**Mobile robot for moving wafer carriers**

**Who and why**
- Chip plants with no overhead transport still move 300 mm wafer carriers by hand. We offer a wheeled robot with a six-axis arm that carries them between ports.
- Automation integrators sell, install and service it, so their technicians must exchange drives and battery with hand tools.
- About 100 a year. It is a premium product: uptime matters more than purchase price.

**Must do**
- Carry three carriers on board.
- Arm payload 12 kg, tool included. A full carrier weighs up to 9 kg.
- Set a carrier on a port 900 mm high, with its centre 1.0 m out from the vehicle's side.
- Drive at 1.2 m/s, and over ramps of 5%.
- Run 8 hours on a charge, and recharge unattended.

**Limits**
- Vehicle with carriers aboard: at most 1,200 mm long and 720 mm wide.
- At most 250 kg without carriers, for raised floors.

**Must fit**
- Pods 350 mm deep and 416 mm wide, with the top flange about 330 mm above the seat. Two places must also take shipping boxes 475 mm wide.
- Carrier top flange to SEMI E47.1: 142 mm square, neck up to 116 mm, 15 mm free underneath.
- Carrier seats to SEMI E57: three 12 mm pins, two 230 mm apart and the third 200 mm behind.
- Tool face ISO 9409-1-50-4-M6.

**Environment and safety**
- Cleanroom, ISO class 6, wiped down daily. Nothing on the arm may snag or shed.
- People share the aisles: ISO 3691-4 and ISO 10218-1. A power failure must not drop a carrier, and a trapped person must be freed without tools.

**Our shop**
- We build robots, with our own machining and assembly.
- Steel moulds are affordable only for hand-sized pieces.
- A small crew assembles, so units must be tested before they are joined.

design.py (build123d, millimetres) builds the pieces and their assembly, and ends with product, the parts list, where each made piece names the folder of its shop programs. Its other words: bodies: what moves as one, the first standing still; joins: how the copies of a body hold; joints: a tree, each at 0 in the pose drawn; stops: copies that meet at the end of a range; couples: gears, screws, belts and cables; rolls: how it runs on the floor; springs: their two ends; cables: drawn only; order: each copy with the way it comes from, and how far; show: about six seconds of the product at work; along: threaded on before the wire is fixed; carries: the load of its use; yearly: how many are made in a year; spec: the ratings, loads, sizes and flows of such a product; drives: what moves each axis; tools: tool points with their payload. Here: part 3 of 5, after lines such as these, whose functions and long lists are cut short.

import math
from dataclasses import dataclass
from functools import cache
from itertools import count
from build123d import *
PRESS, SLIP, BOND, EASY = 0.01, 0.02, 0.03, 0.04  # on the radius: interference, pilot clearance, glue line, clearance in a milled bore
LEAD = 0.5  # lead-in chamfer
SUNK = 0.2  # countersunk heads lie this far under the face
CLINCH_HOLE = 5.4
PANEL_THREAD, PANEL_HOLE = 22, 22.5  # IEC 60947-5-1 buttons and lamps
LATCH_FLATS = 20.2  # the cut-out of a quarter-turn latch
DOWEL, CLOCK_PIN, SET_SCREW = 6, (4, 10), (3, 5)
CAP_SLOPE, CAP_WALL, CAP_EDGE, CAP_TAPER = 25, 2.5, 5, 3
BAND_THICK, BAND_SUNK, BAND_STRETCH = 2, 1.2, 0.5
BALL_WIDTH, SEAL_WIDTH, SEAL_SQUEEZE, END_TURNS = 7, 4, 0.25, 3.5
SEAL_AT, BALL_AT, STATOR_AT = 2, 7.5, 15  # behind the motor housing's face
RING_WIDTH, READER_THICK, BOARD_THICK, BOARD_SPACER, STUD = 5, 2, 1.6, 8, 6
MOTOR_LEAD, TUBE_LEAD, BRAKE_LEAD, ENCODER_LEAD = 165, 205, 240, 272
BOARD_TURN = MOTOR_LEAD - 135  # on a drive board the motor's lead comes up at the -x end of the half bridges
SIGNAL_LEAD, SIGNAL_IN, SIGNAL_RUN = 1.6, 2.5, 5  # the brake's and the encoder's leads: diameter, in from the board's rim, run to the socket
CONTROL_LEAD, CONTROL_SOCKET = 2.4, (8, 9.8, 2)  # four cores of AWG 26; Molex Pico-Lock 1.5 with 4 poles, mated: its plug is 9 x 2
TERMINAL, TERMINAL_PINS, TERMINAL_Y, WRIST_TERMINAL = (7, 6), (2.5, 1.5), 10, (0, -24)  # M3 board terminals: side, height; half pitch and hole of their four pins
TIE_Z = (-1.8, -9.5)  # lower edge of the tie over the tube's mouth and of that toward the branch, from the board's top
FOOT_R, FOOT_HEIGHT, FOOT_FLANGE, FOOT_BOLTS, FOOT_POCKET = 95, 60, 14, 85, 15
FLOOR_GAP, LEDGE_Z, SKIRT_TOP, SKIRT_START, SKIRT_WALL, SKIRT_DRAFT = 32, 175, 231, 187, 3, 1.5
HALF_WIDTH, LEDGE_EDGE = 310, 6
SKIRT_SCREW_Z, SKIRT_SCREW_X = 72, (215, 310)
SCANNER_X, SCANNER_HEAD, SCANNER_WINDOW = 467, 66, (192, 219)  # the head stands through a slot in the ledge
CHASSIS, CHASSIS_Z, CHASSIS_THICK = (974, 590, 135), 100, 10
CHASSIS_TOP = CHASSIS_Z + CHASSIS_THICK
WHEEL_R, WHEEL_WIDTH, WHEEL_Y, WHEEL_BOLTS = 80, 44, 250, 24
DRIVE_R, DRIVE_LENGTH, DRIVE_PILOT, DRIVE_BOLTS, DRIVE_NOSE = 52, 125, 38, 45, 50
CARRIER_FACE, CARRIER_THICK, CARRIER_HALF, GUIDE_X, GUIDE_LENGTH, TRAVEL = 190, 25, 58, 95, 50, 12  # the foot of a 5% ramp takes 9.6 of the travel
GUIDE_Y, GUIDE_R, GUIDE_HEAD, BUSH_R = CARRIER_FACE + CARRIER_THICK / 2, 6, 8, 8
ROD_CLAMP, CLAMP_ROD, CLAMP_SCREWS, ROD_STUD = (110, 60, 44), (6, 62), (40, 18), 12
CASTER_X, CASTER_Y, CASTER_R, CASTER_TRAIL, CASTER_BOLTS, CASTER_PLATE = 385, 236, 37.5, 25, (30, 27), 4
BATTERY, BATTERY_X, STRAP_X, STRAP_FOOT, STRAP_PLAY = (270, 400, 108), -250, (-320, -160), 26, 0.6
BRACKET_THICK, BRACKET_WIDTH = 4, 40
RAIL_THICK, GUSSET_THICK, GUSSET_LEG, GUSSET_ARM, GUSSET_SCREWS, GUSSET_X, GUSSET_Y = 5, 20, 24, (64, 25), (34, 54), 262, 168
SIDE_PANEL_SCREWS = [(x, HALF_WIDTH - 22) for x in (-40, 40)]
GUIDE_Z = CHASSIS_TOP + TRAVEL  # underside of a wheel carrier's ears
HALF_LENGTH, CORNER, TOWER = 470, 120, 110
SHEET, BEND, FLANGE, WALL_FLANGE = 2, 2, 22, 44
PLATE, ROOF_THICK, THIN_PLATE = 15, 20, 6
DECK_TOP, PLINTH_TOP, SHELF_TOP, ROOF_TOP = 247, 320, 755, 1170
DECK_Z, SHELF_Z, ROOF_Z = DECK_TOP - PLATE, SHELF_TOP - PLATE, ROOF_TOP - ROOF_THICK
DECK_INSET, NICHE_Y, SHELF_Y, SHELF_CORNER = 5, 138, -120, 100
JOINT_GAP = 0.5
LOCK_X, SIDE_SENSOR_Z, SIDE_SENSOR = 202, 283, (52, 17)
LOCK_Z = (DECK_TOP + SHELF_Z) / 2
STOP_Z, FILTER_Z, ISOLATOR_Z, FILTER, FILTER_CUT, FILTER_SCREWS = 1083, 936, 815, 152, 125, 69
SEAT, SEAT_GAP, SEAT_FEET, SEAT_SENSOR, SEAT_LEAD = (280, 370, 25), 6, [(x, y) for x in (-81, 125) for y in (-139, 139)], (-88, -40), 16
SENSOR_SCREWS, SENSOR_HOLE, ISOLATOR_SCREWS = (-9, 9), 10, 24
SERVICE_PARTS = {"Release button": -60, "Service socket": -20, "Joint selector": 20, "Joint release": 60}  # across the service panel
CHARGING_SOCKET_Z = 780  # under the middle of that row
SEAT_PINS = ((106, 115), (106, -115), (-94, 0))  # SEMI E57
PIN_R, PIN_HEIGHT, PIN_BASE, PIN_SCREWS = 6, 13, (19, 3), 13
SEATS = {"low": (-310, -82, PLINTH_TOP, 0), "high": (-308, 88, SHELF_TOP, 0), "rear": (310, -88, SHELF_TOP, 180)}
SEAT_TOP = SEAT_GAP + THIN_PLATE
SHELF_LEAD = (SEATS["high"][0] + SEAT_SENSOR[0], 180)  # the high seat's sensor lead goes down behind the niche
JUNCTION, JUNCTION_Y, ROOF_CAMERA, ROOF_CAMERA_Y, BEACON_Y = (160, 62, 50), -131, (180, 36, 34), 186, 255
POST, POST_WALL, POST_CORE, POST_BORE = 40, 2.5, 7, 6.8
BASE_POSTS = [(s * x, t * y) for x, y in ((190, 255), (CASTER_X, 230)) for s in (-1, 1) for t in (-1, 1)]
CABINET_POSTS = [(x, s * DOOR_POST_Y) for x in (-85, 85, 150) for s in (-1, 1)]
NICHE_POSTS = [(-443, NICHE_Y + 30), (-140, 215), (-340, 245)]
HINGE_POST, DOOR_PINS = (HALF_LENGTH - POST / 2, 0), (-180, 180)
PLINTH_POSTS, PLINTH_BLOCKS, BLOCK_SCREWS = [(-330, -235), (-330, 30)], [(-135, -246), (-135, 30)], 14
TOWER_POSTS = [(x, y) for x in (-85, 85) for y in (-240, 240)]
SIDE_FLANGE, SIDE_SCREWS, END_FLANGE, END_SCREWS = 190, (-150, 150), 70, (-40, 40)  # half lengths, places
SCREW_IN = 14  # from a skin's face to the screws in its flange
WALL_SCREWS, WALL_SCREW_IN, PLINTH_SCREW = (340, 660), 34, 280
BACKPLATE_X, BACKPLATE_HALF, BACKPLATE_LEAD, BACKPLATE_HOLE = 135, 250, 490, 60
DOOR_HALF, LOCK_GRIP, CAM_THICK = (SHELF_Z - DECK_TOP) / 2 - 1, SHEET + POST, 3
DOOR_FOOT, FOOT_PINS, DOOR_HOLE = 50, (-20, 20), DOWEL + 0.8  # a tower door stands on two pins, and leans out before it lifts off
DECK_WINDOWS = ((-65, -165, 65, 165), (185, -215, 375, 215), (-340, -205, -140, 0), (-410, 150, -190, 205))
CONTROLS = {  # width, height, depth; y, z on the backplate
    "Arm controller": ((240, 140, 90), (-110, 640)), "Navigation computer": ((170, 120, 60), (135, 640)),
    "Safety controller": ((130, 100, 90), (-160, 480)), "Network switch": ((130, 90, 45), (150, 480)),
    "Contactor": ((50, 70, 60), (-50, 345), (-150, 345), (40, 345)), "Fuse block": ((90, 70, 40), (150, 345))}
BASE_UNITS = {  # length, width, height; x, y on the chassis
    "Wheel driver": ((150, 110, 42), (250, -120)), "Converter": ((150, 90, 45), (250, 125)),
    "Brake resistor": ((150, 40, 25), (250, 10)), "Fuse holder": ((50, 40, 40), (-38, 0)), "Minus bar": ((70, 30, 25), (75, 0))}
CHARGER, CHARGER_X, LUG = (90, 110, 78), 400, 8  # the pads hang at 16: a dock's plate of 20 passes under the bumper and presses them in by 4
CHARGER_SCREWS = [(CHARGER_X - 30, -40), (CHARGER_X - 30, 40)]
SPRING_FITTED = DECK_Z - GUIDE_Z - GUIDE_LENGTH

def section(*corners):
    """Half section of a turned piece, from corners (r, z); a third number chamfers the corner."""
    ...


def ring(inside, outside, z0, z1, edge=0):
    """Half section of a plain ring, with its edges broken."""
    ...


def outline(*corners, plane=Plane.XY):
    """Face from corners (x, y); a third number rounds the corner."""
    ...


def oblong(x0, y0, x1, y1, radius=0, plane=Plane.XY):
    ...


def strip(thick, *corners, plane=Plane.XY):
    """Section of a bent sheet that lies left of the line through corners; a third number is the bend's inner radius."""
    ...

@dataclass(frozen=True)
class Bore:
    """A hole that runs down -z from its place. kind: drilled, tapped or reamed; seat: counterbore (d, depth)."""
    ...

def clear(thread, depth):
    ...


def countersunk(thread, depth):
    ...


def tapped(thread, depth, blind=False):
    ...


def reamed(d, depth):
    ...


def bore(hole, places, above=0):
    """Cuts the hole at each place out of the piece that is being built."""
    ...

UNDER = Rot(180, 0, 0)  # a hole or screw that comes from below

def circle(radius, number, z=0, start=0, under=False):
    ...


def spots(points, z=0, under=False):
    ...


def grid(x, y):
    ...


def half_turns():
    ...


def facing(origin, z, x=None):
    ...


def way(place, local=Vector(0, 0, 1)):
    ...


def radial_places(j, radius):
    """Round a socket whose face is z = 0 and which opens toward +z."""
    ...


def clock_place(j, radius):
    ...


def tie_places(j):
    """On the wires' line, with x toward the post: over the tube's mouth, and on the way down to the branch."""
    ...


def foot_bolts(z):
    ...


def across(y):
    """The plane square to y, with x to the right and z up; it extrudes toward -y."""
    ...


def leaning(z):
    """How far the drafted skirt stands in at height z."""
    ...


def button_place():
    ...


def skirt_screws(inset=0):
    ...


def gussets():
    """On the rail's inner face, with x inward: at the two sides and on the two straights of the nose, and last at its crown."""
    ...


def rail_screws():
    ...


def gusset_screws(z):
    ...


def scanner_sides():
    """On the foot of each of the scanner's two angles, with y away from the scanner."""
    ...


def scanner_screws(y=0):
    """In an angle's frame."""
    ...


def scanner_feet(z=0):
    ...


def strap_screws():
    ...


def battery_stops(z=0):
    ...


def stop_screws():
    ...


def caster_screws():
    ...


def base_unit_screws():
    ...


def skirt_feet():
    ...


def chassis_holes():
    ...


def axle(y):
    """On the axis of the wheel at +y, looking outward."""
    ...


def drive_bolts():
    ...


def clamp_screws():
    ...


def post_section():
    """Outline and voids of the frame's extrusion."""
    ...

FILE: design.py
def post(length, pins=()):
    rim, voids = post_section()
    with BuildPart() as bar:
        with BuildSketch():
            add(outline(*rim))
            add([outline(*void) for void in voids], mode=Mode.SUBTRACT)
            Circle(POST_BORE / 2, mode=Mode.SUBTRACT)
        extrude(amount=length)
        bore(tapped(8, 19, blind=True), [UNDER, Pos(0, 0, length)])
        if pins:
            bore(Bore(DOWEL - 2 * PRESS, POST, "reamed"), [facing((0, POST / 2, length / 2 + z), (0, 1, 0)) for z in pins])
    return bar.part


@cache
def make_base_post():
    return post(DECK_Z - CHASSIS_TOP)


@cache
def make_plinth_post():
    return post(PLINTH_TOP - THIN_PLATE - DECK_TOP)


@cache
def make_plinth_block():
    height = PLINTH_TOP - THIN_PLATE - DECK_TOP
    with BuildPart() as block:
        extrude(oblong(-POST / 2, -POST / 2, POST / 2, POST / 2), height)
        bore(tapped(8, 19, blind=True), [UNDER])
        bore(tapped(5, 12, blind=True), spots(grid(BLOCK_SCREWS, BLOCK_SCREWS), height))
    return block.part


def block_screws():
    return [(x + dx, y + dy) for x, y in PLINTH_BLOCKS for dx, dy in grid(BLOCK_SCREWS, BLOCK_SCREWS)]


@cache
def make_cabinet_post():
    return post(SHELF_Z - DECK_TOP)


@cache
def make_door_post():
    return post(SHELF_Z - DECK_TOP, DOOR_PINS)


@cache
def make_tower_post():
    return post(ROOF_Z - SHELF_TOP)


def side_screws(side):
    return [(side * (TOWER - SCREW_IN), y) for y in SIDE_SCREWS]


def end_screws():
    return [(x, side * (HALF_WIDTH - SCREW_IN)) for side in (-1, 1) for x in END_SCREWS]


def backplate_screws():
    return [(BACKPLATE_X + SCREW_IN, y) for y in SIDE_SCREWS]


def side_panel_screws():
    return [(side * x, side * y) for side in (1, -1) for x, y in SIDE_PANEL_SCREWS]


def foot_pins():
    return [(x, side * (HALF_WIDTH - SCREW_IN)) for side in (-1, 1) for x in FOOT_PINS]


def seat_place(name):
    x, y, z, turn = SEATS[name]
    return Pos(x, y, z) * Rot(0, 0, turn)


def on_seat(name, points):
    return [tuple((seat_place(name) * Pos(x, y)).position)[:2] for x, y in points]


def seat_holes(name, thick):
    bore(tapped(5, thick), spots(on_seat(name, SEAT_FEET), thick))
    bore(Bore(SEAT_LEAD, thick), spots(on_seat(name, [SEAT_SENSOR]), thick))


@cache
def make_deck():
    with BuildPart() as deck:
        with BuildSketch():
            RectangleRounded(2 * (HALF_LENGTH - DECK_INSET), 2 * (HALF_WIDTH - DECK_INSET), CORNER - DECK_INSET)
            for window in DECK_WINDOWS:
                add(oblong(*window, 20), mode=Mode.SUBTRACT)
        extrude(amount=PLATE)
        bore(countersunk(8, PLATE), spots(BASE_POSTS, PLATE))
        bore(countersunk(8, PLATE), spots(CABINET_POSTS + NICHE_POSTS + PLINTH_POSTS + PLINTH_BLOCKS + [HINGE_POST], under=True))
        bore(clear(6, PLATE), spots(grid(GUIDE_X, GUIDE_Y), PLATE))  # the posts are set to their carrier before they are tightened
        bore(countersunk(4, PLATE), spots(side_panel_screws(), PLATE))
        bore(clear(4, PLATE), spots(side_screws(-1) + backplate_screws(), PLATE))
        bore(clear(5, PLATE), spots(clamp_screws(), PLATE))
        bore(Bore(2 * CLAMP_ROD[0] + 4, PLATE), spots([(0, -GUIDE_Y), (0, GUIDE_Y)], PLATE))
        bore(reamed(DOWEL - 2 * PRESS, PLATE), spots(foot_pins(), PLATE))
    return deck.part


@cache
def make_middle_plate():
    left = SHEET - TOWER
    with BuildPart() as plate:
        with BuildSketch():
            add(outline((left, -HALF_WIDTH, 1), (HALF_LENGTH, -HALF_WIDTH, CORNER), (HALF_LENGTH, HALF_WIDTH, CORNER), (left, HALF_WIDTH, 1)))
            add(oblong(-55, -255, 55, 255, 20), mode=Mode.SUBTRACT)
        extrude(amount=PLATE)
        bore(countersunk(8, PLATE), spots(CABINET_POSTS + [HINGE_POST], PLATE))
        bore(countersunk(8, PLATE), spots(TOWER_POSTS, under=True))
        bore(countersunk(4, PLATE), spots(backplate_screws(), PLATE))
        bore(clear(4, PLATE), spots(side_screws(1) + end_screws(), PLATE))
        seat_holes("rear", PLATE)
    return plate.part


@cache
def make_shelf():
    right = -TOWER - JOINT_GAP
    with BuildPart() as shelf:
        extrude(outline((right, SHELF_Y, 2), (right, HALF_WIDTH, 2), (-HALF_LENGTH, HALF_WIDTH, CORNER), (-HALF_LENGTH, SHELF_Y, SHELF_CORNER)), PLATE)
        bore(countersunk(8, PLATE), spots(NICHE_POSTS, PLATE))
        bore(tapped(5, PLATE), spots(on_seat("high", SEAT_FEET), PLATE))
        bore(Bore(SEAT_LEAD, PLATE), spots([SHELF_LEAD], PLATE))
    return shelf.part


@cache
def make_plinth_top():
    right, back = -TOWER - JOINT_GAP, NICHE_Y - JOINT_GAP
    with BuildPart() as top:
        extrude(outline((right, -HALF_WIDTH, 2), (right, back, 1), (-HALF_LENGTH, back, 2), (-HALF_LENGTH, -HALF_WIDTH, CORNER)), THIN_PLATE)
        bore(countersunk(8, THIN_PLATE), spots(PLINTH_POSTS, THIN_PLATE))
        bore(countersunk(5, THIN_PLATE), spots(block_screws(), THIN_PLATE))
        seat_holes("low", THIN_PLATE)
    return top.part


def roof_camera_screws():
    return [(x, side * ROOF_CAMERA_Y) for side in (-1, 1) for x in (-45, 45)]


def junction_screws():
    return [(x, JUNCTION_Y) for x in (-55, 55)]


@cache
def make_roof():
    t = ROOF_THICK
    with BuildPart() as roof:
        extrude(oblong(-TOWER, -HALF_WIDTH, TOWER, HALF_WIDTH, 3), t)
        bore(countersunk(8, t), spots(TOWER_POSTS, t))
        bore(countersunk(4, t), spots(side_screws(-1) + side_screws(1) + end_screws(), t))
        bore(tapped(10, t), foot_bolts(t))
        bore(reamed(DOWEL - 2 * PRESS, t), [Pos(0, FOOT_BOLTS, t)])
        bore(Bore(PANEL_HOLE, t), spots([(0, y) for y in (-BEACON_Y, JUNCTION_Y, 0, BEACON_Y)], t))
        bore(Bore(16, t), spots([(0, -ROOF_CAMERA_Y), (0, ROOF_CAMERA_Y)], t))
        bore(clear(4, t), spots(roof_camera_screws() + junction_screws(), t))
    return roof.part


def flange_holes(screws, height):
    where = [(x, SCREW_IN) for x in screws]
    return spots(where, height) + spots(where, under=True)


def flanged_panel(half, height, flange, screws):
    """A panel whose face is y = 0, with a flange toward +y along the middle of its top and bottom edges."""
    relief = SHEET + BEND + 1.5
    with BuildPart() as panel:
        extrude(strip(SHEET, (FLANGE, height), (0, height, BEND), (0, 0, BEND), (FLANGE, 0), plane=Plane.YZ), flange, both=True)
        if half > flange:
            notch = [(flange + SHEET, relief, 0.9), (flange + SHEET, 0, 0), (half, 0, 0)]
            right = notch + [(x, height - z, r) for x, z, r in notch[::-1]]
            extrude(outline(*right, *[(-x, z, r) for x, z, r in right[::-1]], plane=across(SHEET)), SHEET)
        bore(Bore(CLINCH_HOLE, SHEET), flange_holes(screws, height))
    return panel.part


def on_panel(x, z):
    return facing((x, 0, z), (0, -1, 0), (1, 0, 0))


def wall_screws():
    """(y, z) of the screws that hold the niche wall and the plinth to the tower's front skin."""
    return [(y, z) for y in (NICHE_Y + WALL_SCREW_IN, HALF_WIDTH - WALL_SCREW_IN) for z in WALL_SCREWS] + [(WALL_SCREW_IN - HALF_WIDTH, PLINTH_SCREW)]


@cache
def make_front_skin():
    with BuildPart() as skin:
        add(flanged_panel(HALF_WIDTH, ROOF_Z - DECK_TOP, SIDE_FLANGE, SIDE_SCREWS))
        bore(Bore(CLINCH_HOLE, SHEET), [on_panel(-y, z - DECK_TOP) for y, z in wall_screws()])
    return skin.part


@cache
def make_rear_skin():
    return flanged_panel(HALF_WIDTH, ROOF_Z - SHELF_TOP, SIDE_FLANGE, SIDE_SCREWS)


def end_panel():
    """With the holes for the stop button and the fan."""
    with BuildPart() as panel:
        add(flanged_panel(TOWER - SHEET - JOINT_GAP / 2, ROOF_Z - SHELF_TOP, END_FLANGE, END_SCREWS))
        with BuildSketch(Plane(on_panel(0, FILTER_Z - SHELF_TOP))):
            RectangleRounded(FILTER_CUT, FILTER_CUT, 2)
        extrude(amount=-SHEET, mode=Mode.SUBTRACT)
        bore(clear(3, SHEET), [on_panel(x, FILTER_Z - SHELF_TOP + z) for x, z in grid(FILTER_SCREWS, FILTER_SCREWS)])
        bore(Bore(PANEL_HOLE, SHEET), [on_panel(0, STOP_Z - SHELF_TOP)])
    return panel.part


def isolator_screws(z=0):
    return spots(grid(ISOLATOR_SCREWS, ISOLATOR_SCREWS), z, under=True)


@cache
def make_control_panel():
    isolator = on_panel(0, ISOLATOR_Z - SHELF_TOP)
    with BuildPart() as panel:
        add(end_panel())
        bore(Bore(PANEL_HOLE, SHEET), [isolator])
        bore(clear(4, SHEET), [isolator * place for place in isolator_screws(-SHEET)])
    return panel.part


@cache
def make_service_panel():
    """The far end of the tower, with the service and charging sockets, the wheels' release button, and the knob and the button that free one joint"""
    with BuildPart() as panel:
        add(end_panel())
        bore(Bore(PANEL_HOLE, SHEET), [on_panel(x, ISOLATOR_Z - SHELF_TOP) for x in SERVICE_PARTS.values()])
        bore(Bore(PANEL_HOLE, SHEET), [on_panel(0, CHARGING_SOCKET_Z - SHELF_TOP)])
    return panel.part


def control_screws():
    return [(y + side * (size[0] / 2 + LUG), z) for size, *places in CONTROLS.values() for y, z in places for side in (-1, 1)]


@cache
def make_backplate():
    with BuildPart() as plate:
        add(flanged_panel(BACKPLATE_HALF, SHELF_Z - DECK_TOP, BACKPLATE_HALF, SIDE_SCREWS))
        bore(Bore(CLINCH_HOLE, SHEET), [on_panel(-y, z - DECK_TOP) for y, z in control_screws()])
        bore(Bore(BACKPLATE_HOLE, SHEET), [on_panel(0, BACKPLATE_LEAD - DECK_TOP)])
    return plate.part


@cache
def make_niche_wall():
    x, y = -TOWER, HALF_WIDTH
    with BuildPart() as wall:
        extrude(strip(SHEET, (x, y - WALL_FLANGE), (x, y, BEND), (-HALF_LENGTH, y, CORNER - SHEET), (-HALF_LENGTH, NICHE_Y, BEND), (x, NICHE_Y, BEND), (x, NICHE_Y + WALL_FLANGE),
                      plane=Plane.XY.offset(DECK_TOP)), SHELF_Z - DECK_TOP)
        bore(clear(4, SHEET), [facing((x, y, z), (1, 0, 0)) for y, z in wall_screws()[:-1]])
        bore(Bore(CLINCH_HOLE, SHEET), [facing((SCREW_IN + 2 - HALF_LENGTH, NICHE_Y, PLINTH_SCREW), (0, -1, 0))])
    return wall.part


@cache
def make_plinth_wall():
    x, y = -TOWER, -HALF_WIDTH
    with BuildPart() as wall:
        extrude(strip(SHEET, (FLANGE + 2 - HALF_LENGTH, NICHE_Y), (-HALF_LENGTH, NICHE_Y, BEND), (-HALF_LENGTH, y, CORNER - SHEET), (x, y, BEND), (x, y + WALL_FLANGE),
                      plane=Plane.XY.offset(DECK_TOP)), PLINTH_TOP - THIN_PLATE - DECK_TOP)
        bore(clear(4, SHEET), [facing((x, y + WALL_SCREW_IN, PLINTH_SCREW), (1, 0, 0)), facing((SCREW_IN + 2 - HALF_LENGTH, NICHE_Y, PLINTH_SCREW), (0, 1, 0))])
    return wall.part


def cut_latch_hole(place):
    with BuildSketch(Plane(place), mode=Mode.PRIVATE) as hole:
        Circle(PANEL_HOLE / 2)
        Rectangle(LATCH_FLATS, 2 * PANEL_HOLE, mode=Mode.INTERSECT)
    extrude(hole.sketch, -SHEET, mode=Mode.SUBTRACT)


@cache
def make_tower_door():
    """z = 0 is the height of its lock."""
    half, (width, height), relief = TOWER - SHEET - JOINT_GAP / 2, SIDE_SENSOR, SHEET + BEND + 1.5 - DOOR_HALF
    with BuildPart() as door:
        extrude(strip(SHEET, (-half, FLANGE), (-half, 0, BEND), (half, 0, BEND), (half, FLANGE)), DOOR_HALF, both=True)
        extrude(oblong(-DOOR_FOOT - SHEET, -DOOR_HALF - 2, DOOR_FOOT + SHEET, relief, 0.9, plane=across(SHEET)), SHEET, mode=Mode.SUBTRACT)
        extrude(strip(SHEET, (0, relief + 1), (0, -DOOR_HALF, BEND), (FLANGE, -DOOR_HALF), plane=Plane.YZ), DOOR_FOOT, both=True)
        with BuildSketch(Plane(on_panel(0, SIDE_SENSOR_Z - LOCK_Z))):
            RectangleRounded(width - 4, height - 4, 1)
        extrude(amount=-SHEET, mode=Mode.SUBTRACT)
        cut_latch_hole(on_panel(0, 0))
        bore(Bore(DOOR_HOLE, SHEET), spots([(x, SCREW_IN) for x in FOOT_PINS], -DOOR_HALF, under=True))
    return door.part


@cache
def make_rear_door():
    """z = 0 is the height of its lock; turned over, it is the far door."""
    x, y = TOWER - SHEET + JOINT_GAP, -POST / 2 - JOINT_GAP
    with BuildPart() as door:
        extrude(strip(SHEET, (x, FLANGE - HALF_WIDTH), (x, -HALF_WIDTH, BEND), (HALF_LENGTH, -HALF_WIDTH, CORNER - SHEET), (HALF_LENGTH, y, BEND), (HALF_LENGTH - 32, y)),
                DOOR_HALF, both=True)
        cut_latch_hole(Pos(0, -HALF_WIDTH) * on_panel(LOCK_X, 0))
        bore(Bore(DOOR_HOLE, SHEET), [facing((HINGE_POST[0], y, z), (0, 1, 0)) for z in DOOR_PINS])
    return door.part


@cache
def make_cam_lock():
    with BuildPart() as lock:
        revolve(section((0, 3), (11, 3), (12, 5), (22, 4), (26, 0), (PANEL_THREAD / 2, 0), (PANEL_THREAD / 2, -28), (7, -28), (7, -LOCK_GRIP), (0, -LOCK_GRIP)), Axis.Z)
        for side in (-1, 1):
            extrude(oblong(side * (LATCH_FLATS / 2 - 0.1), -PANEL_THREAD, side * PANEL_THREAD, PANEL_THREAD), -LOCK_GRIP, mode=Mode.SUBTRACT)
        extrude(oblong(-4, -4, 4, 4, 1.5, plane=Plane.XY.offset(-LOCK_GRIP)), 0.2 - CAM_THICK)
        extrude(oblong(-1, -6, 1, 6), 4, mode=Mode.SUBTRACT)
        bore(tapped(5, 10, blind=True), [Pos(0, 0, 0.2 - LOCK_GRIP - CAM_THICK) * UNDER])
    return lock.part


def cam(left, right):
    with BuildPart() as lever:
        with BuildSketch():
            add(oblong(-left, -10, right, 10, 8))
            RectangleRounded(8.2, 8.2, 1, mode=Mode.SUBTRACT)
        extrude(amount=CAM_THICK)
    return lever.part


@cache
def make_long_cam():
    return cam(80, 80)


@cache
def make_short_cam():
    return cam(48, 12)


@cache
def make_side_sensor():
    width, height = SIDE_SENSOR
    with BuildPart() as sensor:
        extrude(oblong(-width / 2, -height / 2, width / 2, height / 2, 2), 2)
        extrude(oblong(2.05 - width / 2, 2.05 - height / 2, width / 2 - 2.05, height / 2 - 2.05, 1), -16)
    return sensor.part


@cache
def make_filter_fan():
    with BuildPart() as fan:
        extrude(oblong(-FILTER / 2, -FILTER / 2, FILTER / 2, FILTER / 2, 5), 9)
        chamfer(fan.edges().group_by(Axis.Z)[-1], 2)
        for k in range(11):
            y = 12.4 * (k - 5)
            extrude(outline((y - 4.5, 9), (y + 3, 9), (y + 6, 2), (y + 3, 2), plane=Plane.YZ), FILTER_SCREWS - 5, both=True, mode=Mode.SUBTRACT)
        extrude(oblong(-60, -60, 60, 60, 5), -52)
        revolve(ring(22, 57, -52, -14), Axis.Z, mode=Mode.SUBTRACT)
        with BuildSketch(Plane.XY.offset(-45)):
            with PolarLocations(39, 7):
                Rectangle(38, 16)
        extrude(amount=2)
        bore(tapped(3, 7), spots(grid(FILTER_SCREWS, FILTER_SCREWS), under=True))
    return fan.part


def panel_part(length, *head):
    """A round head on the threaded barrel that a 22.5 hole takes."""
    with BuildPart() as part:
        revolve(section((0, -length), (PANEL_THREAD / 2, -length, 1), (PANEL_THREAD / 2, 0), *head), Axis.Z)
    return part.part


@cache
def make_stop_button():
    return panel_part(48, (15, 0), (15, 10), (21, 10), (21, 17), (17, 21), (9, 23.5), (0, 24))


@cache
def make_stop_collar():
    with BuildPart() as collar:
        revolve(section((PANEL_HOLE / 2, 0), (34, 0), (33, 8, 1), (28, 8), (26, 1.5), (PANEL_HOLE / 2, 1.5)), Axis.Z)
    return collar.part


@cache
def make_push_button():
    return panel_part(24, (18, 0), (18, 8, 2), (13, 8), (13, 11, 1), (0, 11))


@cache
def make_shrouded_button():
    return panel_part(24, (17, 0), (17, 20, 1), (13, 20), (13, 9), (12, 9), (12, 12, 1), (0, 12))


@cache
def make_selector_knob():
    """A groove in its grip points at the chosen joint."""
    with BuildPart() as switch:
        add(panel_part(48, (16, 0), (16, 6, 2), (0, 6)))
        extrude(oblong(-4, -13, 4, 13, 3), 18)
        extrude(oblong(-0.5, 4, 0.5, 14, plane=Plane.XY.offset(18)), -1, mode=Mode.SUBTRACT)
    return switch.part


@cache
def make_service_socket():
    return panel_part(30, (16, 0), (16, 12, 2), (0, 12))

@cache
def make_isolator_handle():
    with BuildPart() as handle:
        add(panel_part(16, (20, 0), (20, 4), (0, 4)))
        extrude(oblong(-29, -29, 29, 29, 5), 7)
        revolve(ring(0, 25, 7, 24, 1.5), Axis.Z)
        extrude(oblong(-6, -25, 6, 25, 5), 38)
        bore(Bore(4, 6), isolator_screws())
    return handle.part


@cache
def make_isolator_switch():
    with BuildPart() as switch:
        extrude(oblong(-30, -30, 30, 30, 5), 3)
        revolve(ring(0, 26, 0, 62, 2), Axis.Z)
        revolve(ring(0, PANEL_HOLE / 2, 0, 18), Axis.Z, mode=Mode.SUBTRACT)
        bore(clear(4, 3), isolator_screws())
    return switch.part


@cache
def make_arm_socket():
    """Under the foot, with the angled plug of the arm's harness"""
    return panel_part(ROOF_THICK + 10, (15, 0), (15, 16, 2), (0, 16))


@cache
def make_antenna():
    """Under the junction cover, outside the metal cabinet"""
    return panel_part(ROOF_THICK + 10, (23, 0), (22, 24, 4), (0, 24))


@cache
def make_beacon():
    with BuildPart() as beacon:
        add(panel_part(ROOF_THICK + 10, (21, 0), (21, 22), (0, 22)))
        with Locations((0, 0, 22)):
            Sphere(21, arc_size1=0, align=(Align.CENTER, Align.CENTER, Align.MIN))
    return beacon.part


@cache
def make_roof_camera():
    length, depth, height = ROOF_CAMERA
    with BuildPart() as camera:
        extrude(oblong(-length / 2, 0, length / 2, height, 11, plane=Plane.XZ), depth / 2, both=True)
        extrude(oblong(8 - length / 2, 7, length / 2 - 8, height - 7, 7, plane=across(1 - depth / 2)), 1, mode=Mode.SUBTRACT)
        with Locations(*[facing((side * length / 2, 0, height / 2), (side, 0, 0)) for side in (-1, 1)]):
            Cylinder(5.5, 1.6)  # its two lenses look ahead and astern, clear of the beacon
        bore(tapped(4, 7, blind=True), spots([(x, 0) for x, _ in roof_camera_screws()[:2]], under=True))
    return camera.part


@cache
def make_junction_cover():
    length, depth, height = JUNCTION
    with BuildPart() as cover:
        extrude(oblong(-length / 2, -depth / 2, length / 2, depth / 2, 16), height)
        fillet(cover.edges().group_by(Axis.Z)[-1], 12)
        with BuildPart(mode=Mode.SUBTRACT) as room:
            extrude(oblong(CAP_WALL - length / 2, CAP_WALL - depth / 2, length / 2 - CAP_WALL, depth / 2 - CAP_WALL, 16 - CAP_WALL), height - CAP_WALL)
            fillet(room.edges().group_by(Axis.Z)[-1], 12 - CAP_WALL)
        with Locations(*[(x, 0) for x, _ in junction_screws()]):
            Cylinder(5.5, height - 1, align=(Align.CENTER, Align.CENTER, Align.MIN))
        bore(Bore(5, 9), spots([(x, 0) for x, _ in junction_screws()], under=True))  # for heat-set inserts
    return cover.part


@cache
def make_insert():
    with BuildPart() as insert:
        revolve(ring(2, 2.5, -6, 0), Axis.Z)
    return insert.part


def pin_screws():
    return [(x, y + side * PIN_SCREWS) for x, y in SEAT_PINS for side in (-1, 1)]


def sensor_screws():
    return spots([(x, 0) for x in SENSOR_SCREWS], under=True)


@cache
def make_seat_plate():
    with BuildPart() as plate:
        with BuildSketch():
            RectangleRounded(*SEAT)
        extrude(amount=THIN_PLATE)
        bore(countersunk(5, THIN_PLATE), spots(SEAT_FEET, THIN_PLATE))
        bore(reamed(8, THIN_PLATE), spots(SEAT_PINS, THIN_PLATE))
        bore(tapped(3, THIN_PLATE), spots(pin_screws(), THIN_PLATE))
        bore(Bore(SENSOR_HOLE, THIN_PLATE), spots([SEAT_SENSOR], THIN_PLATE))
        bore(clear(3, THIN_PLATE), [Pos(*SEAT_SENSOR) * place for place in sensor_screws()])
    return plate.part


@cache
def make_seat_pin():
    (base, thick), top = PIN_BASE, PIN_BASE[1] + PIN_HEIGHT
    with BuildPart() as pin:
        revolve(section((0, -5), (4 - SLIP, -5, LEAD), (4 - SLIP, 0), (base, 0), (base, thick, LEAD), (PIN_R, thick), (PIN_R, top - 5), (PIN_R - 1.5, top - 2),
                        (2, top), (0, top)), Axis.Z)
        bore(countersunk(3, thick), spots([(0, -PIN_SCREWS), (0, PIN_SCREWS)], thick))
    return pin.part


@cache
def make_seat_spacer():
    with BuildPart() as spacer:
        revolve(ring(2.65, 7.5, 0, SEAT_GAP), Axis.Z)
    return spacer.part


@cache
def make_grommet(hole, plate, opening):
    """A collar on top of the plate, and a barb under it."""
    r = hole / 2
    with BuildPart() as grommet:
        revolve(section((opening / 2, -plate - 2), (r - 0.3, -plate - 2), (r + 0.6, -plate - 0.1), (r + 0.1, -plate), (r + 0.1, 0), (r + 2, 0), (r + 2, 1.5, LEAD),
                        (r - 1.5, 1.5), (r - 1.5, -0.5), (opening / 2, -1.5)), Axis.Z)
    return grommet.part


@cache
def make_seat_sensor():
    with BuildPart() as sensor:
        revolve(section((0, 0), (13, 0), (13, 7, 1.5), (5, 7), (5, 6.5), (0, 6.5)), Axis.Z)
        bore(Bore(3, 5), sensor_screws())
    return sensor.part


# ---- Where each copy stands, what it moves with, and the order of assembly
places, bodies, joins, joints, couples, drives, cables = {}, {"chassis": []}, [], [], [], [], []
SCREW_NAMES = {"cap": "Cap screw", "flat": "Flat screw", "button": "Button screw", "set": "Set screw"}
UP, DOWN = Vector(0, 0, 1), Vector(0, 0, -1)
RED, BLACK, GREY, YELLOW, GREEN = (f"{colour} rubber" for colour in ("red", "black", "grey", "yellow", "green"))


def put(piece, place, body="chassis"):
    places.setdefault(piece, []).append(place)
    name = f"{piece}-{len(places[piece])}"
    bodies.setdefault(body, []).append(name)
    return name


def numbers(vector):
    return [round(v, 5) for v in vector]


def step(copies, direction, travel):
    return {"put": [copies] if isinstance(copies, str) else list(copies), "from": numbers(direction), "travel": travel}


def group(name, steps, direction, travel):
    return [{"group": name, "steps": steps}, step("@" + name, direction, travel)]


def fasten(kind, d, length, where, body="chassis", travel=0):
    """Screws at these places, and their steps: one for each direction."""
    steps = {}
    for place in where:
        name = put(f"{SCREW_NAMES[kind]} M{d}x{length}", place * Pos(0, 0, -SUNK * (kind == "flat")), body)
        steps.setdefault(tuple(round(v, 3) + 0 for v in way(place)), step([], way(place), travel or length + 2))["put"].append(name)
    return list(steps.values())


def within(frame, where):
    return [frame * place for place in where]


def hinge(name, on, moves, frame, **more):
    joints.append({"name": name, "type": "hinge", "on": on, "moves": moves, "at": numbers(frame.position), "axis": numbers(way(frame)), **more})


def cable(d, points, finish="black rubber", body="chassis"):
    """Straight runs through the points (x, y, z) or (body, point), with bends of three diameters' radius."""
    owners = [p[0] if isinstance(p, tuple) and isinstance(p[0], str) else body for p in points]
    corners = [Vector(p[1] if isinstance(p, tuple) and isinstance(p[0], str) else p) for p in points]
    ways = [(b - a).normalized() for a, b in zip(corners, corners[1:])]
    through = [(owners[0], corners[0], ways[0])]
    for owner, corner, a, b in zip(owners[1:], corners[1:], ways, ways[1:]):
        reach = 3.05 * d * math.tan(math.radians(a.get_angle(b)) / 2)
        through += [(owner, corner - a * reach, a), (owner, corner + b * reach, b)]
    through.append((owners[-1], corners[-1], ways[-1]))
    kept = [p for k, p in enumerate(through) if k == 0 or (p[1] - through[k - 1][1]).length > 0.5]
    cables.append({"d": d, "finish": finish, "through": [[owner, numbers(point), numbers(direction)] for owner, point, direction in kept]})


def at(frame, x=0, y=0, z=0):
    return (frame * Pos(x, y, z)).position


# The base
base = [{"put": [put("Chassis plate", Pos(0, 0, CHASSIS_Z))]}, step([put("Base post", place) for place in spots(BASE_POSTS, CHASSIS_TOP)], UP, 20),
        *fasten("flat", 8, 25, spots(BASE_POSTS, CHASSIS_Z, under=True))]
rolling, springs, stops = [], [], []
for k, (x, y) in enumerate(grid(CASTER_X, CASTER_Y), 1):
    swivel, hub = Pos(x, y, CHASSIS_Z), Pos(x + CASTER_TRAIL, y, CASTER_R) * Rot(90, 0, 0)
    unit = [put("Caster plate", swivel), put("Caster fork", swivel, f"caster {k}"), put("Caster wheel", hub, f"caster wheel {k}")]
    base.append(step(unit, DOWN, 20))
    hinge(f"caster {k}", "chassis", f"caster {k}", swivel * Pos(0, 0, -12))
    hinge(f"caster wheel {k}", f"caster {k}", f"caster wheel {k}", hub)
    rolling.append([f"caster wheel {k}", unit[2]])
base += fasten("cap", 8, 12, spots(caster_screws(), CHASSIS_Z - CASTER_PLATE, under=True), travel=CHASSIS_Z + 10)
grommets = [put("Chassis grommet", place) for place in spots(chassis_holes(), CHASSIS_TOP)]
joins += [[grommet, "Chassis plate-1", "press"] for grommet in grommets]
base.append(step(grommets, UP, 15))
base += [step([put("Skirt bracket", Pos(side * x, 0, 0) * turn) for x in SKIRT_SCREW_X for side in (-1, 1) for turn in half_turns()], DOWN, 20),
         *fasten("cap", 5, 12, spots(skirt_feet(), CHASSIS_Z - BRACKET_THICK, under=True))]
base += [step(put("Charging contacts", Pos(CHARGER_X, 0, CHASSIS_Z)), DOWN, 20), *fasten("cap", 5, 20, spots(CHARGER_SCREWS, CHASSIS_TOP))]
base += [step([put("Battery stop", place) for place in battery_stops(CHASSIS_TOP)], UP, 130),
         step(put("Battery", Pos(BATTERY_X, 0, CHASSIS_TOP)), UP, 130), step([put("Battery strap", Pos(x, 0, CHASSIS_TOP)) for x in STRAP_X], UP, 130),
         *fasten("cap", 5, 12, spots(strap_screws(), CHASSIS_TOP + SHEET) + spots(stop_screws(), CHASSIS_TOP + BRACKET_THICK))]
base += [step([put(name, Pos(*spot, CHASSIS_TOP)) for name, (_, spot) in BASE_UNITS.items()], UP, 130), *fasten("cap", 4, 10, spots(base_unit_screws(), CHASSIS_TOP + 2))]
for side, turn in zip(("right", "left"), half_turns()):
    slide, wheel, guides = f"{side} suspension", f"{side} wheel", [turn * Pos(x, GUIDE_Y) for x in (-GUIDE_X, GUIDE_X)]
    face, carrier = turn * axle(CARRIER_FACE), put("Wheel carrier", turn, slide)
    bushes = [put("Guide bush", guide * Pos(0, 0, GUIDE_Z), slide) for guide in guides]
    drive = [put("Wheel drive", face, slide), put("Wheel drive output", face, wheel)]
    tyre = put("Wheel", turn * axle(WHEEL_Y), wheel)
    steps = [{"put": [carrier]}, step(bushes, UP, GUIDE_LENGTH + 5), step(drive, -way(face), DRIVE_NOSE + 15),
             *fasten("cap", 5, 25, within(face * Pos(0, 0, CARRIER_THICK - 8), drive_bolts()), slide),
             step(tyre, way(face), 30), *fasten("cap", 6, 20, within(face, circle(WHEEL_BOLTS, 4, DRIVE_NOSE + 10)), wheel),
             step(put("Clamp rod", turn * Pos(0, GUIDE_Y, GUIDE_Z + GUIDE_LENGTH), slide), UP, ROD_STUD + 2)]
    posts = [put("Guide post", guide * Pos(0, 0, CHASSIS_TOP)) for guide in guides]
    coils = [put("Wheel spring", guide * Pos(0, 0, GUIDE_Z + GUIDE_LENGTH)) for guide in guides]
    base += [*group(f"{side} wheel unit", steps, UP, 220), step(posts, UP, 70), *fasten("cap", 6, 20, [guide * Pos(0, 0, CHASSIS_Z) * UNDER for guide in guides]),
             step(coils, UP, SPRING_FITTED + 5)]
    joins += [[bush, carrier, "press"] for bush in bushes]
    joints.append({"name": slide, "type": "slide", "on": "chassis", "moves": slide, "at": numbers(at(guides[0], z=GUIDE_Z + GUIDE_LENGTH / 2)), "axis": [0, 0, 1],
                   "range": [-TRAVEL, TRAVEL]})
    stops += [{"joint": slide, "at": -TRAVEL, "between": [carrier, "Chassis plate-1"]}, {"joint": slide, "at": TRAVEL, "between": [bushes[0], posts[0]]}]
    springs += [{"copy": coil, "from": [slide, numbers(at(guide, z=GUIDE_Z + GUIDE_LENGTH))], "to": ["chassis", numbers(at(guide, z=DECK_Z))]} for coil, guide in zip(coils, guides)]
    hinge(wheel, slide, wheel, face * Pos(0, 0, 20))
    drives.append({"joint": wheel, "by": drive, "rated": 15, "peak": 40, "speed": 970, "brake": True})
    rolling.append([wheel, tyre])
for k, turn in enumerate(half_turns(), 1):
    skirt, nose = put("Skirt", turn), way(turn, Vector(-1, 0, 0))
    lights = [put("Corner light", turn), put("Other corner light", turn)]
    button = turn * button_place()
    steps = [{"put": [skirt]}, step(put("Push button", button), way(button), 30), step(put("Panel nut", button * Pos(0, 0, -SKIRT_WALL) * UNDER), -way(button), 25),
             step(lights[0], way(turn, Vector(-1, -1, 0).normalized()), 20), step(lights[1], way(turn, Vector(-1, 1, 0).normalized()), 20)]
    scanner, rail, bumper = turn * Pos(-SCANNER_X, 0), put("Bumper rail", turn), put("Bumper", turn)
    sides = within(turn, scanner_sides())
    unit = [{"put": [put("Scanner", scanner), put("Scanner window", scanner)]}, *[step(put("Scanner bracket", side), way(side, Vector(0, 1, 0)), 10) for side in sides],
            *fasten("cap", 5, 10, [side * screw for side in sides for screw in scanner_screws(BRACKET_THICK)])]
    base += [step([put("Gusset", turn * place) for place in gussets()], DOWN, 20),
             *fasten("cap", 6, 35, [turn * place * screw for place in gussets() for screw in gusset_screws(CHASSIS_Z - GUSSET_ARM[1])]),
             step(rail, nose, 360), *fasten("flat", 5, 20, within(turn, rail_screws())),
             {"put": [bumper], "in_place": "wound"},  # the strip is unrolled along its rail
             *group(f"scanner {k}", unit, UP, 20), *fasten("cap", 5, 12, within(turn, scanner_feet(BRACKET_THICK))),
             *group(f"skirt {k}", steps, nose, 360), *fasten("button", 4, 8, within(turn, skirt_screws()))]
    joins += [[light, skirt, "glue"] for light in lights] + [[bumper, rail, "glue"]]


def with_nuts(panel, where, more=()):
    """A panel, and the self-clinching nuts that are pressed into it from behind these holes."""
    nuts = [(put("Clinch nut", place * Pos(0, 0, -SHEET) * UNDER), -way(place)) for place in where]
    joins.extend([nut, panel, "press"] for nut, _ in nuts)
    return [{"put": [panel]}, *[step(nut, direction, 5) for nut, direction in nuts], *more]


def control_place(y, z):
    return facing((BACKPLATE_X + SHEET, y, z), (1, 0, 0), (0, 1, 0))


feet = CABINET_POSTS + NICHE_POSTS + PLINTH_POSTS + PLINTH_BLOCKS + [HINGE_POST]
steps = [{"put": [put("Deck", Pos(0, 0, DECK_Z))]},
         step([put("Cabinet post", p) for p in spots(CABINET_POSTS + NICHE_POSTS, DECK_TOP)] + [put("Plinth post", p) for p in spots(PLINTH_POSTS, DECK_TOP)]
              + [put("Plinth block", p) for p in spots(PLINTH_BLOCKS, DECK_TOP)] + [put("Door post", Pos(*HINGE_POST, DECK_TOP))], UP, 20),
         *fasten("flat", 8, 30, spots(feet, DECK_Z, under=True))]
door_pins = [put("Door pin", facing((HINGE_POST[0], -30, LOCK_Z + z), (0, 1, 0))) for z in DOOR_PINS]
pins = [put("Dowel", place) for place in spots(foot_pins(), DECK_TOP - 8)]
joins += [[pin, "Door post-1", "press"] for pin in door_pins] + [[pin, "Deck-1", "press"] for pin in pins]
steps += [step(door_pins, Vector(0, -1, 0), 60), step(pins, UP, 15),
          step([put("Rod clamp", turn * Pos(0, GUIDE_Y, DECK_Z)) for turn in half_turns()], DOWN, 10), *fasten("cap", 5, 25, spots(clamp_screws(), DECK_TOP))]
frame = Pos(BACKPLATE_X, 0, DECK_TOP) * Rot(0, 0, -90)
grommet = put("Wide grommet", control_place(0, BACKPLATE_LEAD))
joins.append([grommet, "Backplate-1", "press"])
more = [step(grommet, Vector(1, 0, 0), 10), step([put(name, control_place(*spot)) for name, (_, *where) in CONTROLS.items() for spot in where], Vector(1, 0, 0), 30),
        *fasten("cap", 4, 6, [control_place(*spot) * Pos(0, 0, 2) for spot in control_screws()])]
nuts = within(frame, flange_holes(SIDE_SCREWS, SHELF_Z - DECK_TOP)) + [control_place(*spot) for spot in control_screws()]
steps += group("controls", with_nuts(put("Backplate", frame), nuts, more), UP, 520)
frame = Pos(-TOWER, 0, DECK_TOP) * Rot(0, 0, -90)
nuts = within(frame, flange_holes(SIDE_SCREWS, ROOF_Z - DECK_TOP)) + [facing((-TOWER, y, z), (-1, 0, 0)) for y, z in wall_screws()]
steps += [*group("front skin", with_nuts(put("Front skin", frame), nuts), UP, 520), *fasten("cap", 4, 20, spots(side_screws(-1) + backplate_screws(), DECK_Z, under=True))]
base += [*group("frame", steps, UP, 70), *fasten("flat", 8, 30, spots(BASE_POSTS, DECK_TOP)), *fasten("cap", 6, 25, spots(grid(GUIDE_X, GUIDE_Y), DECK_TOP))]
for k, turn in enumerate(half_turns(), 1):
    panel = put("Side panel", turn)
    trim = put("Edge trim", turn * Pos(0, HALF_WIDTH - leaning(FLOOR_GAP + 3) - SHEET, FLOOR_GAP + 3) * Rot(SKIRT_DRAFT, 0, 0))
    joins.append([trim, panel, "glue"])
    base += group(f"side panel {k}", with_nuts(panel, within(turn, spots(SIDE_PANEL_SCREWS, DECK_Z)), [step(trim, DOWN, 10)]), way(turn, Vector(0, 1, 0)), 50)
base += fasten("flat", 4, 20, spots(side_panel_screws(), DECK_TOP))
order = group("base", base, UP, 10)

# The cabinet
plinth_end = facing((SCREW_IN + 2 - HALF_LENGTH, NICHE_Y, PLINTH_SCREW), (0, -1, 0))
order += [*group("niche wall", with_nuts(put("Niche wall", Pos()), [plinth_end]), UP, 520), step(put("Plinth wall", Pos()), UP, 80)]
order += fasten("cap", 4, 6, [facing((-TOWER - SHEET, y, z), (-1, 0, 0)) for y, z in wall_screws()] + [plinth_end * Pos(0, 0, SHEET)])
order += [step(put("Plinth top", Pos(0, 0, PLINTH_TOP - THIN_PLATE)), UP, 450), *fasten("flat", 8, 20, spots(PLINTH_POSTS, PLINTH_TOP)),
          *fasten("flat", 5, 16, spots(block_screws(), PLINTH_TOP))]
# A door lifts off once its latch has had a quarter turn; here each stands shut, and its cam is fitted from behind
doors = [("Tower door", turn * Pos(0, -HALF_WIDTH, LOCK_Z), on_panel(0, 0), "Long cam") for turn in half_turns()]
doors += [("Rear door", Pos(0, 0, LOCK_Z) * Rot(flip, 0, 0), Pos(0, -HALF_WIDTH) * on_panel(LOCK_X, 0), "Short cam") for flip in (0, 180)]
for k, (name, frame, local, lever) in enumerate(doors, 1):
    lock, door = frame * local, put(name, frame)
    steps = [{"put": [door]}, step(put("Cam lock", lock), way(lock), 55), step(put("Panel nut", lock * Pos(0, 0, -SHEET) * UNDER), -way(lock), 50)]
    if name == "Tower door":
        sensor = put("Side sensor", frame * on_panel(0, SIDE_SENSOR_Z - LOCK_Z))
        steps.append(step(sensor, way(lock), 25))
        joins.append([sensor, door, "glue"])
    path = [[0, 0, 10]] * (name == "Tower door") + [numbers(way(lock) * 60)]
    order += [{"group": f"door {k}", "steps": steps}, {"put": [f"@door {k}"], "path": path}, step(put(lever, lock * Pos(0, 0, -LOCK_GRIP) * UNDER), -way(lock), 15),
              *fasten("button", 5, 8, [lock * Pos(0, 0, -LOCK_GRIP - CAM_THICK) * UNDER])]
steps = [{"put": [put("Middle plate", Pos(0, 0, SHELF_Z))]}, step([put("Tower post", p) for p in spots(TOWER_POSTS, SHELF_TOP)], UP, 20),
         *fasten("flat", 8, 30, spots(TOWER_POSTS, SHELF_Z, under=True))]
for k, turn in enumerate(half_turns(), 1):
    frame = turn * Pos(0, -HALF_WIDTH, SHELF_TOP)
    stop, fan, lower = [frame * on_panel(0, z - SHELF_TOP) for z in (STOP_Z, FILTER_Z, ISOLATOR_Z)]
    out, behind = way(stop), Pos(0, 0, -SHEET) * UNDER
    more = [step(put("Stop collar", stop), out, 15), step(put("Stop button", stop * Pos(0, 0, 1.5)), out, 60), step(put("Panel nut", stop * behind), -out, 55),
            step(put("Filter fan", fan), out, 60), *fasten("cap", 3, 8, within(fan, spots(grid(FILTER_SCREWS, FILTER_SCREWS), -SHEET, under=True)))]
    if k == 1:
        more += [step(put("Isolator handle", lower), out, 40), step(put("Isolator switch", lower * behind), -out, 35), *fasten("cap", 4, 10, within(lower, isolator_screws(-SHEET - 3)))]
    else:
        service = {name: lower * Pos(x, 0) for name, x in SERVICE_PARTS.items()} | {"Charging socket": frame * on_panel(0, CHARGING_SOCKET_Z - SHELF_TOP)}
        more += [step([put(name, place) for name, place in service.items()], out, 55), step([put("Panel nut", place * behind) for place in service.values()], -out, 52)]
    nuts = within(frame, flange_holes(END_SCREWS, ROOF_Z - SHELF_TOP))
    steps += group(f"end panel {k}", with_nuts(put("Control panel" if k == 1 else "Service panel", frame), nuts, more), out, 80)
frame = Pos(TOWER, 0, SHELF_TOP) * Rot(0, 0, 90)
steps += [*group("rear skin", with_nuts(put("Rear skin", frame), within(frame, flange_holes(SIDE_SCREWS, ROOF_Z - SHELF_TOP))), Vector(1, 0, 0), 40),
          *fasten("cap", 4, 20, spots(end_screws() + side_screws(1), SHELF_Z, under=True))]
order += [{"group": "tower frame", "steps": steps}, {"put": ["@tower frame"], "path": [[0, 0, 6], [620, 0, 0]]}, *fasten("flat", 8, 30, spots(CABINET_POSTS + [HINGE_POST], SHELF_TOP)),
          *fasten("flat", 4, 20, spots(backplate_screws(), SHELF_TOP))]
order += [step(put("Shelf", Pos(0, 0, SHELF_Z)), UP, 420), *fasten("flat", 8, 30, spots(NICHE_POSTS, SHELF_TOP))]
roof = put("Roof", Pos(0, 0, ROOF_Z))
cover, inserts = put("Junction cover", Pos(0, JUNCTION_Y, ROOF_TOP)), [put("Insert", p) for p in spots(junction_screws(), ROOF_TOP, under=True)]
foot_dowel = put("Dowel", Pos(0, FOOT_BOLTS, ROOF_TOP - 8))
joins += [[insert, cover, "press"] for insert in inserts] + [[foot_dowel, roof, "press"]]
steps = [{"put": [roof]}, step(foot_dowel, UP, 15), step([put("Antenna", Pos(0, JUNCTION_Y, ROOF_TOP)), put("Arm socket", Pos(0, 0, ROOF_TOP))], UP, 40),
         *group("junction cover", [{"put": [cover]}, step(inserts, DOWN, 10)], UP, 30),
         step([put("Roof camera", turn * Pos(0, -ROOF_CAMERA_Y, ROOF_TOP)) for turn in half_turns()], UP, 10),
         *fasten("cap", 4, 25, spots(roof_camera_screws() + junction_screws(), ROOF_Z, under=True)),
         step([put("Beacon", Pos(0, side * BEACON_Y, ROOF_TOP)) for side in (-1, 1)], UP, 40),
         step([put("Panel nut", Pos(0, y, ROOF_Z) * UNDER) for y in (-BEACON_Y, JUNCTION_Y, 0, BEACON_Y)], DOWN, 15)]
order += [*group("roof", steps, UP, 30), *fasten("flat", 8, 35, spots(TOWER_POSTS, ROOF_TOP)), *fasten("flat", 4, 25, spots(side_screws(-1) + side_screws(1) + end_screws(), ROOF_TOP))]
for name, plate in (("low", "Plinth top-1"), ("rear", "Middle plate-1")):
    grommet = put("Grommet", seat_place(name) * Pos(*SEAT_SENSOR))
    order.append(step(grommet, UP, 10))
    joins.append([grommet, plate, "press"])
for name in SEATS:
    frame = seat_place(name)
    steps = [{"put": [put("Seat plate", frame * Pos(0, 0, SEAT_GAP))]}, step([put("Seat pin", p) for p in within(frame, spots(SEAT_PINS, SEAT_TOP))], UP, 10),
             *fasten("flat", 3, 8, within(frame, spots(pin_screws(), SEAT_TOP + PIN_BASE[1]))), step(put("Seat sensor", frame * Pos(*SEAT_SENSOR, SEAT_TOP)), UP, 15),
             *fasten("button", 3, 10, within(frame * Pos(*SEAT_SENSOR, SEAT_GAP), sensor_screws()))]
    order += [step([put("Seat spacer", p) for p in within(frame, spots(SEAT_FEET))], UP, 10), *group(f"{name} seat", steps, UP, 20),
              *fasten("flat", 5, 20, within(frame, spots(SEAT_FEET, SEAT_TOP)))]


# The arm
def clock_pin(j, socket, spigot, body):
    """It is pressed into the spigot, and stands 4 out of it."""
    place = socket * clock_place(j, j.socket + 4 - CLOCK_PIN[1])
    pin = put("Pin", place, body)
    joins.append([pin, spigot, "press"])
    return step(pin, way(place), CLOCK_PIN[1])


def coupling(j, socket, part, body):
    """The radial screws and the band at a socket."""
    band = put(f"Band {j.size}", socket, body)
    joins.append([band, part, "press"])
    return [*fasten("flat", *j.radial[:2], within(socket, radial_places(j, j.neck - BAND_SUNK)), body), {"put": [band], "in_place": "wound"}]


def joint_leads(j, frame, body):
    """From the stator, the brake and the reader up through the notches, into their sockets on the drive board."""
    top, d, y = j.board_z + BOARD_THICK, math.floor(j.lead[0] / 0.22) / 10, j.bridge[1]
    board, r, level = frame * Rot(0, 0, BOARD_TURN), j.lead[1] / math.sqrt(2), top + j.motor_socket[2] / 2
    for k, colour in enumerate((RED, BLACK, GREY)):
        dx, dy, _ = Vector(0.58 * d, 0).rotate(Axis.Z, 120 * k)
        rising = ((r, j.motor_z + STATOR_AT + j.stator[2] + 2 * END_TURNS), (r, j.brake_z + 4), (y, j.reader_z - 4), (y, level - dx))
        cable(d, [*[at(board, dx - s, dy + s, z) for s, z in rising], at(board, -j.motor_socket[0] / 2, y + dy, level - dx)], colour, body)
    rim, level = j.board[0] - SIGNAL_IN, top + 2
    for angle, start, colour in ((BRAKE_LEAD, [(j.brake[0], j.brake_z + 9), (rim, j.brake_z + 9)], YELLOW), (ENCODER_LEAD, [(rim, j.reader_z + READER_THICK)], GREY)):
        cable(SIGNAL_LEAD, [at(frame * Rot(0, 0, angle), x, 0, z) for x, z in (*start, (rim, level), (j.signal_x, level))], colour, body)


def harness_ends(j, top, body, guide, last):
    """The lugs, screws and ties on one board. Toward the tube and toward the branch it gives the plus wire's, the control lead's and the
    minus wire's points as far as the tie, and the place where they go on abreast. The last joint sends no plus wire into its tube."""
    stacks, ends, low, (inner, outer) = [TERMINAL[1]] * len(j.terminals), [], CONTROL_LEAD / 2, j.control_x
    ramp = 3.6 * CONTROL_LEAD  # the control lead climbs at 60 degrees, to come down straight through the tie
    high = low + ramp * math.sin(math.radians(60))
    controls = ([at(top * Rot(0, 0, TUBE_LEAD), x, 0, z) for x, z in ((inner, low), (inner - ramp / 2, low), (inner - ramp, high), (0, high))],
                [at(top, x, 0, low) for x in (outer, j.riser)])

    def lug(bus, k, x, y):
        """On terminal k, pointing at where its wire goes down."""
        (stud_x, stud_y), (_, length, barrel, thick), height = j.terminals[k], bus.lug, stacks[k]
        place = top * Pos(stud_x, stud_y, height) * Rot(0, 0, math.degrees(math.atan2(y - stud_y, x - stud_x)))
        caps.append(step(put(f"{bus.name} lug", place, body), way(top), 10))
        stacks[k] += thick
        return [at(place, length, 0, barrel / 2), at(top, x, y, height + barrel / 2)]

    for bus, x, control, place in zip(j.buses, (0, j.riser), controls, tie_places(j)):
        fused = x == 0 and WRIST_TERMINAL in j.terminals
        plus = [] if last and x == 0 else lug(bus, 2 if fused else 0, x, -bus.apart)
        minus, tie = lug(bus, 1, x, bus.apart), put(f"{bus.name} tie", top * place, body)
        joins.append([tie, guide, "tie"])
        caps.append({"put": [tie], "in_place": "tied"})
        ends.append(([[(body, point) for point in points] for points in (plus, control, minus)], [(body, top * Pos(x, 0, TIE_Z[1] - 2))]))
    caps.extend(fasten("cap", 3, 6, [top * Pos(x, y, z) for (x, y), z in zip(j.terminals, stacks)], body))
    return ends
